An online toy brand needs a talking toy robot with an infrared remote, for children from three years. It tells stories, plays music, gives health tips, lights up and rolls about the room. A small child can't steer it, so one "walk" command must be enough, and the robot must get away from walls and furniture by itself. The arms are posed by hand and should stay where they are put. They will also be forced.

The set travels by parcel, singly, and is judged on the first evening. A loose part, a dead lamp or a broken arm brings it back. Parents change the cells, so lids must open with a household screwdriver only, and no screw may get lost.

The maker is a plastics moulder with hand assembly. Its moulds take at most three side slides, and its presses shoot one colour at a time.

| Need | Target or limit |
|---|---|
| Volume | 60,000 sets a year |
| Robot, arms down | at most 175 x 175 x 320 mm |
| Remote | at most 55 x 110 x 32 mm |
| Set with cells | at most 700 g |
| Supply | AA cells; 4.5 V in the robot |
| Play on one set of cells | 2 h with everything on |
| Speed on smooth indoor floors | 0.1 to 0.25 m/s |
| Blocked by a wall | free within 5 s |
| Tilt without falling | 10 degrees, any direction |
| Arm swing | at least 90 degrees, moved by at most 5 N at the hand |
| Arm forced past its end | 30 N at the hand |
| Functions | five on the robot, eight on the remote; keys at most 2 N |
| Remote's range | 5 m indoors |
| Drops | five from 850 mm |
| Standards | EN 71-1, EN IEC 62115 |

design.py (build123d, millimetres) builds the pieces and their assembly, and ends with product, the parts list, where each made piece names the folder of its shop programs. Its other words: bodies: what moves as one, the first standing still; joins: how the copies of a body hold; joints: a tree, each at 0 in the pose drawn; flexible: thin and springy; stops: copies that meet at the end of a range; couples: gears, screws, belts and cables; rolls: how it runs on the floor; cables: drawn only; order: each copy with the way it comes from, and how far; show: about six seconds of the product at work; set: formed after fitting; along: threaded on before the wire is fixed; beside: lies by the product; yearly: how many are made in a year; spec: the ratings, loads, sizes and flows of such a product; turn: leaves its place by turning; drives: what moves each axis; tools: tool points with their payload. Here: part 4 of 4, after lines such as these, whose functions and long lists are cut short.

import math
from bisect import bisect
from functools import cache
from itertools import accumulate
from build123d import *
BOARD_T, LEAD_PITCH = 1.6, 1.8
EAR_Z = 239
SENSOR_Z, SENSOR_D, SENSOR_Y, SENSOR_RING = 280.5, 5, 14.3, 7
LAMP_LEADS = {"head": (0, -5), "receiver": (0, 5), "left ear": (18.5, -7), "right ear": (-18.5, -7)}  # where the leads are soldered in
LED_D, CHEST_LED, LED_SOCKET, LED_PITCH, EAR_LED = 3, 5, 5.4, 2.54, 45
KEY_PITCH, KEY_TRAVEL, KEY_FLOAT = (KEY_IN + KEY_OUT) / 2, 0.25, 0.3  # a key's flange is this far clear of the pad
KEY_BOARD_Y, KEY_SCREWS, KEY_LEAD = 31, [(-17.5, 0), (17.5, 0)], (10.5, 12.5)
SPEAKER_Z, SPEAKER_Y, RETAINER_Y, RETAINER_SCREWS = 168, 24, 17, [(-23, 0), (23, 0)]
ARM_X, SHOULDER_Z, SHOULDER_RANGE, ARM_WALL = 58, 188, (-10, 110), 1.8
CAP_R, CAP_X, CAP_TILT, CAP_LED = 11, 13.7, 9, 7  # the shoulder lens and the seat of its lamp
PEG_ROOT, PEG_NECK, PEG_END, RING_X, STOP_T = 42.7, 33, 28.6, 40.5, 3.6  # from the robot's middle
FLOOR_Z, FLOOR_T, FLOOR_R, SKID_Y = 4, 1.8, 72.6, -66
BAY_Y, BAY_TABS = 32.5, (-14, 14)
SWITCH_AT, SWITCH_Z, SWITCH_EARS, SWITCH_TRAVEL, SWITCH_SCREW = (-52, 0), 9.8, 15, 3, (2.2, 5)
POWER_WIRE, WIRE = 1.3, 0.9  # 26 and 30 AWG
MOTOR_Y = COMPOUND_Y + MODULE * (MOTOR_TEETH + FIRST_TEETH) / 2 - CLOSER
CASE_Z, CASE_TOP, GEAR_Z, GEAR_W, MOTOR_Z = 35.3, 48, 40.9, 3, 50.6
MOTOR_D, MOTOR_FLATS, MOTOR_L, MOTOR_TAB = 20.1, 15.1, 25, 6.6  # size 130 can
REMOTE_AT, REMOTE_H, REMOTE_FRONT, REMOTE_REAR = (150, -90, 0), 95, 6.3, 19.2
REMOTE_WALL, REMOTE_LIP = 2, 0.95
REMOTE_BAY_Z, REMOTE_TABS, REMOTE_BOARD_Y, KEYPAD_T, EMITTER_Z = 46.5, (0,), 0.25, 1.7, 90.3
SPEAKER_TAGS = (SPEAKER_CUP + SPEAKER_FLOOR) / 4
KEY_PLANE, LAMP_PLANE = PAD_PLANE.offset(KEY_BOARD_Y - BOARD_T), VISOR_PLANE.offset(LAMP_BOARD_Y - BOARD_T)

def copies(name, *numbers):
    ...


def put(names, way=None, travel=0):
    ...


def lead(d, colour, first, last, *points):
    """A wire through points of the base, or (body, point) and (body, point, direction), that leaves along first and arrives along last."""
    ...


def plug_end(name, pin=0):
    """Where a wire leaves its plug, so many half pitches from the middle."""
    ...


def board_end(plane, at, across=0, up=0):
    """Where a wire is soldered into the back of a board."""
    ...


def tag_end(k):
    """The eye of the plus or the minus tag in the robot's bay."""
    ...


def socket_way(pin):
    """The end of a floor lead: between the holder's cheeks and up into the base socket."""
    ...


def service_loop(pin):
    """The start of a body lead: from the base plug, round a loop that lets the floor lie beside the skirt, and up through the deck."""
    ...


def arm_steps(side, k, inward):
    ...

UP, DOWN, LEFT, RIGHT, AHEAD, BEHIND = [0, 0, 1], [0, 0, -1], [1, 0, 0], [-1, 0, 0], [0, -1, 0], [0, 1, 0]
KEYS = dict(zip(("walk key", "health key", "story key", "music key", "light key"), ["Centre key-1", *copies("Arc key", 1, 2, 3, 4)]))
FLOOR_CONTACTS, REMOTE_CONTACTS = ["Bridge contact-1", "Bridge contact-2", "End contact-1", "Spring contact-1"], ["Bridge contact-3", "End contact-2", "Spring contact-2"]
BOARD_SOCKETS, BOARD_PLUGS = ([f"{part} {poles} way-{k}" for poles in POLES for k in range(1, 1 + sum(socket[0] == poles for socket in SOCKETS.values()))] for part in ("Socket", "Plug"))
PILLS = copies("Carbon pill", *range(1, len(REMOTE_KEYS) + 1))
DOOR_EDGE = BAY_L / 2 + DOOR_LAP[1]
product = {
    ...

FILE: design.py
    # Rails: 4.5 V, 0.6 A with everything on and 1 A at most, from three AA cells through the slide switch (which stops everything), then a polarity guard and a resettable fuse on the main board;
    #   3.3 V, 30 mA, from the main board's regulator, for controller, sound memory and waist keys; 3 V, 50 mA in pulses, from the remote's two AA cells, with guard and fuse.
    # Motor: 0.28 A running, 0.75 A stalled, transistor Q1 with a flyback diode and a fuse, 26 AWG pair through the deck. Speaker: transistor Q3, pulsed, 0.25 A, its own pair.
    # Lamps: transistor Q2, 10 mA each; the chest lamp is on the main board, each shoulder has a pair through its peg, eyes and ears hang on the lamp board.
    # Receiver: 4.5 V through a filter, three wires to the lamp board, then the four through the neck to an input of U1. Waist keys: six wires to five inputs of U1.
    # The floor is wired and tried as a unit: cell tags and switch are soldered before the drive goes on, and its four leads end in the base socket. The body's four run from the keyed base plug to the 5-way socket.
    "cables": [
        lead(POWER_WIRE, "red", AHEAD, DOWN, tag_end(0), (-20, 50, 26.5), (-29, 38, 28), (-40, 24, 30), (-48, 8, 30), (SWITCH_AT[0], 3, SWITCH_Z + 8)),
        lead(POWER_WIRE, "red", UP, UP, (*SWITCH_AT, SWITCH_Z + 8), (-46, -1, 30), (-28, 10, 29), (-10, 24, 25), *socket_way(-3)),
        lead(POWER_WIRE, "black", BEHIND, UP, tag_end(1), (14, 15, 25), (6, 26, 25), *socket_way(3)),
        *(lead(POWER_WIRE, colour, UP, UP, (way * MOTOR_TAB, MOTOR_Y, MOTOR_Z + MOTOR_L + 3), (way * 6, 8.5, 85), (way * 5, 16, 78), (way * 4, 23, 55), (way * 2, 27, 33), *socket_way(way))
          for way, colour in ((1, "red"), (-1, "black"))),
        *(lead(POWER_WIRE, colour, UP, AHEAD, *service_loop(pin), (x, y, 135), plug_end("base", pole))
          for pin, colour, x, y, pole in ((-3, "red", -7.5, 0, -4), (3, "black", -9.5, 3, -2), (1, "red", -13.5, 3, 2), (-1, "black", -15.5, 0, 4))),
        *(lead(WIRE, "grey", BEHIND, AHEAD, board_end(KEY_PLANE, KEY_LEAD, pin * LEAD_PITCH / 2), (10 + pin * 0.6, -6, 120), (13 + pin * 0.6, 0, 139), plug_end("keys", -pin)) for pin in range(-5, 6, 2)),
        *(lead(WIRE, colour, BEHIND, AHEAD, plug_end("head", -pin), (pin * 0.6 - 4, 2, 196), (pin * 0.6, 1, 212), (pin * 0.6, -8, 227), board_end(LAMP_PLANE, LAMP_LEADS["head"], pin * LEAD_PITCH / 2))
          for pin, colour in zip((-3, -1, 1, 3), ("red", "blue", "yellow", "black"))),
        *(lead(WIRE, colour, DOWN, AHEAD, (pin * LED_PITCH, 2 - SENSOR_Y, SENSOR_Z - 7.3), (pin * 1.2, -10, 252), board_end(LAMP_PLANE, LAMP_LEADS["receiver"], pin * LEAD_PITCH))
          for pin, colour in zip((-1, 0, 1), ("yellow", "black", "red"))),
        *(lead(WIRE, colour, BEHIND, BEHIND, plug_end("speaker", 2 * pin), (11 - pin, 0, 178), (12 - pin, 3, 164), (0, 4, 157 + pin), (pin - 12, 5, 167), (pin - 7, 8, 177),
               (pin * 1.6, SPEAKER_Y - 4.3, SPEAKER_Z + SPEAKER_TAGS)) for pin, colour in ((-1, "red"), (1, "black"))),  # long enough to lay the back aside
        *(lead(WIRE, colour, [-s, 0, 0], AHEAD, (s * (EAR_LED - 5), 0, EAR_Z + pin * LED_PITCH / 2), (s * 31, -2, 243 + pin), (s * (20 - pin), -8, 237 + pin), board_end(LAMP_PLANE, LAMP_LEADS[f"{side} ear"], 0, pin * LED_PITCH / 2))
          for s, side in ((1, "left"), (-1, "right")) for pin, colour in ((-1, "black"), (1, "red"))),
        *(lead(WIRE, colour, BEHIND, [s, 0, 0], plug_end(f"{side} arm", pin), (s * 23, pin - 1, 185.5), (s * PEG_END, pin * 0.7, SHOULDER_Z),
               (f"{side} arm", (s * (ARM_X + CAP_LED - 5), pin * LED_PITCH / 2, SHOULDER_Z))) for s, side in ((1, "left"), (-1, "right")) for pin, colour in ((-1, "black"), (1, "red"))),
    ],
    "order": [
        {"group": "eyes", "steps": [put("Lamp board-1"), put(copies("Eye lamp", 1, 2), AHEAD, 10)]},
        *({"group": f"ear {k}", "steps": [put(f"Ear lens-{k}"), put(f"Ear lamp-{k}", way, 15)]} for k, way in ((1, RIGHT), (2, LEFT))),
        {"group": "head", "steps": [put("Head front-1"), put("Visor-1", AHEAD, 30), put("Eye lens-1", BEHIND, 45), put("@eyes", BEHIND, 40), put(copies("Lamp board screw", 1, 2), BEHIND, 40),
                                    put("Receiver-1", BEHIND, 25), put("@ear 1", BEHIND, 20), put("@ear 2", BEHIND, 20), put("Head rear-1", BEHIND, 40), put(copies("Head screw", 1, 2, 3, 4), BEHIND, 70)]},
        *arm_steps("Left", 1, RIGHT), *arm_steps("Right", 2, LEFT),
        {"group": "key board", "steps": [put("Key board-1"), *(put([f"Key switch-{k}", f"Key button-{k}"], AHEAD, 15) for k in range(1, 6))]},
        {"group": "main board", "steps": [put("Main board-1"), put("Chest lamp-1", AHEAD, 10), put(BOARD_SOCKETS, BEHIND, 10)]},
        {"group": "back", "steps": [put("Torso rear-1"), put([f"Speaker {part}-1" for part in ("basket", "cone", "gasket", "terminals")], AHEAD, 45), put("Speaker retainer-1", AHEAD, 45), put(copies("Retainer screw", 1, 2), AHEAD, 45)]},
        *({"group": f"wheel {k}", "steps": [put(f"Drive wheel-{k}"), put(f"Tyre-{k}", way, 10)]} for k, way in ((1, LEFT), (2, RIGHT))),
        {"group": "axle", "steps": [put("Axle-1"), put("Crown gear-1", LEFT, 20), put("@wheel 1", LEFT, 10), put("@wheel 2", RIGHT, 10)]},
        {"group": "shaft", "steps": [put("Turret shaft-1"), put("Output gear-1", UP, 15)]},  # the collar lies on a bored anvil
        {"group": "motor", "steps": [put(["Motor-1", "Motor shaft-1"]), put("Motor pinion-1", DOWN, 12)]},
        # The drive pinion is pressed on while turret and case are both open: the ram comes from below, and the anvil backs the shaft's top end
        {"group": "drive", "steps": [put("Turret-1"), put("Thrust washer-1", UP, 25), put("Gearbox case-1", UP, 25), put("@shaft", UP, 45), put("Drive pinion-1", DOWN, 25),
                                     put("@axle", DOWN, 20), put("Turret cover-1", DOWN, 15), put(copies("Turret screw", 1, 2), DOWN, 15),
                                     put("Gear pin-1", UP, 20), put("Compound gear-1", UP, 15), put("@motor", UP, 15), put("Gearbox cover-1", UP, 35), put(copies("Gearbox screw", 1, 2, 3), UP, 40)]},
        {"group": "floor", "steps": [put("Floor plate-1"), put("Door insert-1", UP, 40), put(FLOOR_CONTACTS, DOWN, 30),
                                     put(["Power switch-1", "Power lever-1"], UP, 50), put(copies("Switch screw", 1, 2), UP, 50), put("Base socket-1", UP, 25), put(copies("Idler wheel", 1, 2), DOWN, 25),
                                     put("Idler pin-1", LEFT, 45), put("Idler pin-2", RIGHT, 45), put("@drive", UP, 55), put(copies("Foot screw", 1, 2), UP, 55),
                                     put("Base plug-1", UP, 45)]},  # plugged in last, with the floor lying beside the skirt
        put("Torso front-1"), put("Chest lens-1", BEHIND, 50), put(copies("Lens screw", 1, 2), BEHIND, 40), put(list(KEYS.values()), BEHIND, 55),
        put("@key board", BEHIND, 50), put(copies("Key board screw", 1, 2), BEHIND, 45), put("@main board", BEHIND, 35), put(copies("Main board screw", 1, 2), BEHIND, 35),
        put("@head", BEHIND, 70), {"put": ["@left arm"], "path": [[0, 15, 0], [60, 0, 0]]}, {"put": ["@right arm"], "path": [[0, 15, 0], [-60, 0, 0]]},
        put(BOARD_PLUGS, BEHIND, 65),
        put("@back", BEHIND, 70), put(copies("Torso screw", 1, 2, 3, 4, 5, 6), BEHIND, 75),
        put("Skirt-1", DOWN, 30), put(copies("Deck screw", 1, 2, 3, 4), DOWN, 85),
        {"put": ["Side band-1"], "path": [[-2, 0, 0], [0, 0, -50]]}, {"put": ["Side band-2"], "path": [[2, 0, 0], [0, 0, -50]]},
        {"put": ["Front panel-1"], "path": [[0, 11.3, -0.2], [0, 0, -75]]}, put(copies("Panel screw", 1, 2), DOWN, 75),
        put("@floor", DOWN, 85), put(copies("Floor screw", 1, 2, 3, 4), DOWN, 50), put(copies("Cell", 1, 2, 3), DOWN, 30),
        {"put": ["Battery door-1"], "turn": {"at": [0, BAY_Y - DOOR_EDGE, FLOOR_Z + FLOOR_T], "axis": LEFT, "angle": -15}, "path": [[0, 2.6, -0.7], [0, 0, -20]]}, put("Door screw-1", DOWN, 20),
        {"group": "remote board", "steps": [put("Remote board-1"), put("Infrared emitter-1", BEHIND, 10)]},
        {"group": "keypad", "steps": [put("Remote keypad-1"), put(PILLS, BEHIND, 10)]},  # one moulding: the pills are laid in the mould, and cure onto the keys
        {"group": "remote face", "steps": [put("Remote front-1"), put("Remote key plate-1", AHEAD, 15)]},
        {"group": "remote", "steps": [put("Remote rear-1"), put("Door insert-2", AHEAD, 20), put(REMOTE_CONTACTS, BEHIND, 30), put("@remote board", AHEAD, 15),
                                      put("@keypad", AHEAD, 15), put("@remote face", AHEAD, 15), put("Remote grip-1", AHEAD, 15),
                                      put(copies("Remote screw", 1, 2, 3, 4), BEHIND, 30), put(copies("Cell", 4, 5), BEHIND, 25),
                                      {"put": ["Remote door-1"], "turn": {"at": [REMOTE_AT[0], REMOTE_AT[1] + REMOTE_REAR - REMOTE_WALL, REMOTE_BAY_Z + DOOR_EDGE], "axis": LEFT, "angle": 15}, "path": [[0, 0.7, -2.6], [0, 20, 0]]},
                                      put("Door screw-2", BEHIND, 20)]},
        put("@remote", UP, 110),
    ],
    "show": [
        {"move": {"power": SWITCH_TRAVEL, "walk key": KEY_TRAVEL}, "seconds": 0.3},
        {"light": True, "move": {"walk key": 0}, "seconds": 0.5},
        {"move": {"left shoulder": 90, "right shoulder": 45}, "seconds": 1},
        {"move": {"drive axle": 1080, "turret shaft": -2160}, "seconds": 1.2, "steady": True},
        {"move": {"turret shaft": -2880}, "seconds": 0.8, "steady": True},
        {"move": {"drive axle": 1800, "turret shaft": -4320, "left shoulder": 20, "right shoulder": 100}, "seconds": 1.2, "steady": True},
        {"move": {"left shoulder": 0, "right shoulder": 0}, "seconds": 0.8},
    ],
    "beside": ["Remote rear-1", "Remote grip-1"],
    "spec": {"size": [None, None, 290], "volts": 4.5, "grams": 556,  # the mass is an estimate, with the remote and all five cells; the remote has its own 3 V
             "loads": [{"joint": f"{side} shoulder", "newtons": 30} for side in ("left", "right")]},  # a child forcing an arm against its stop
}
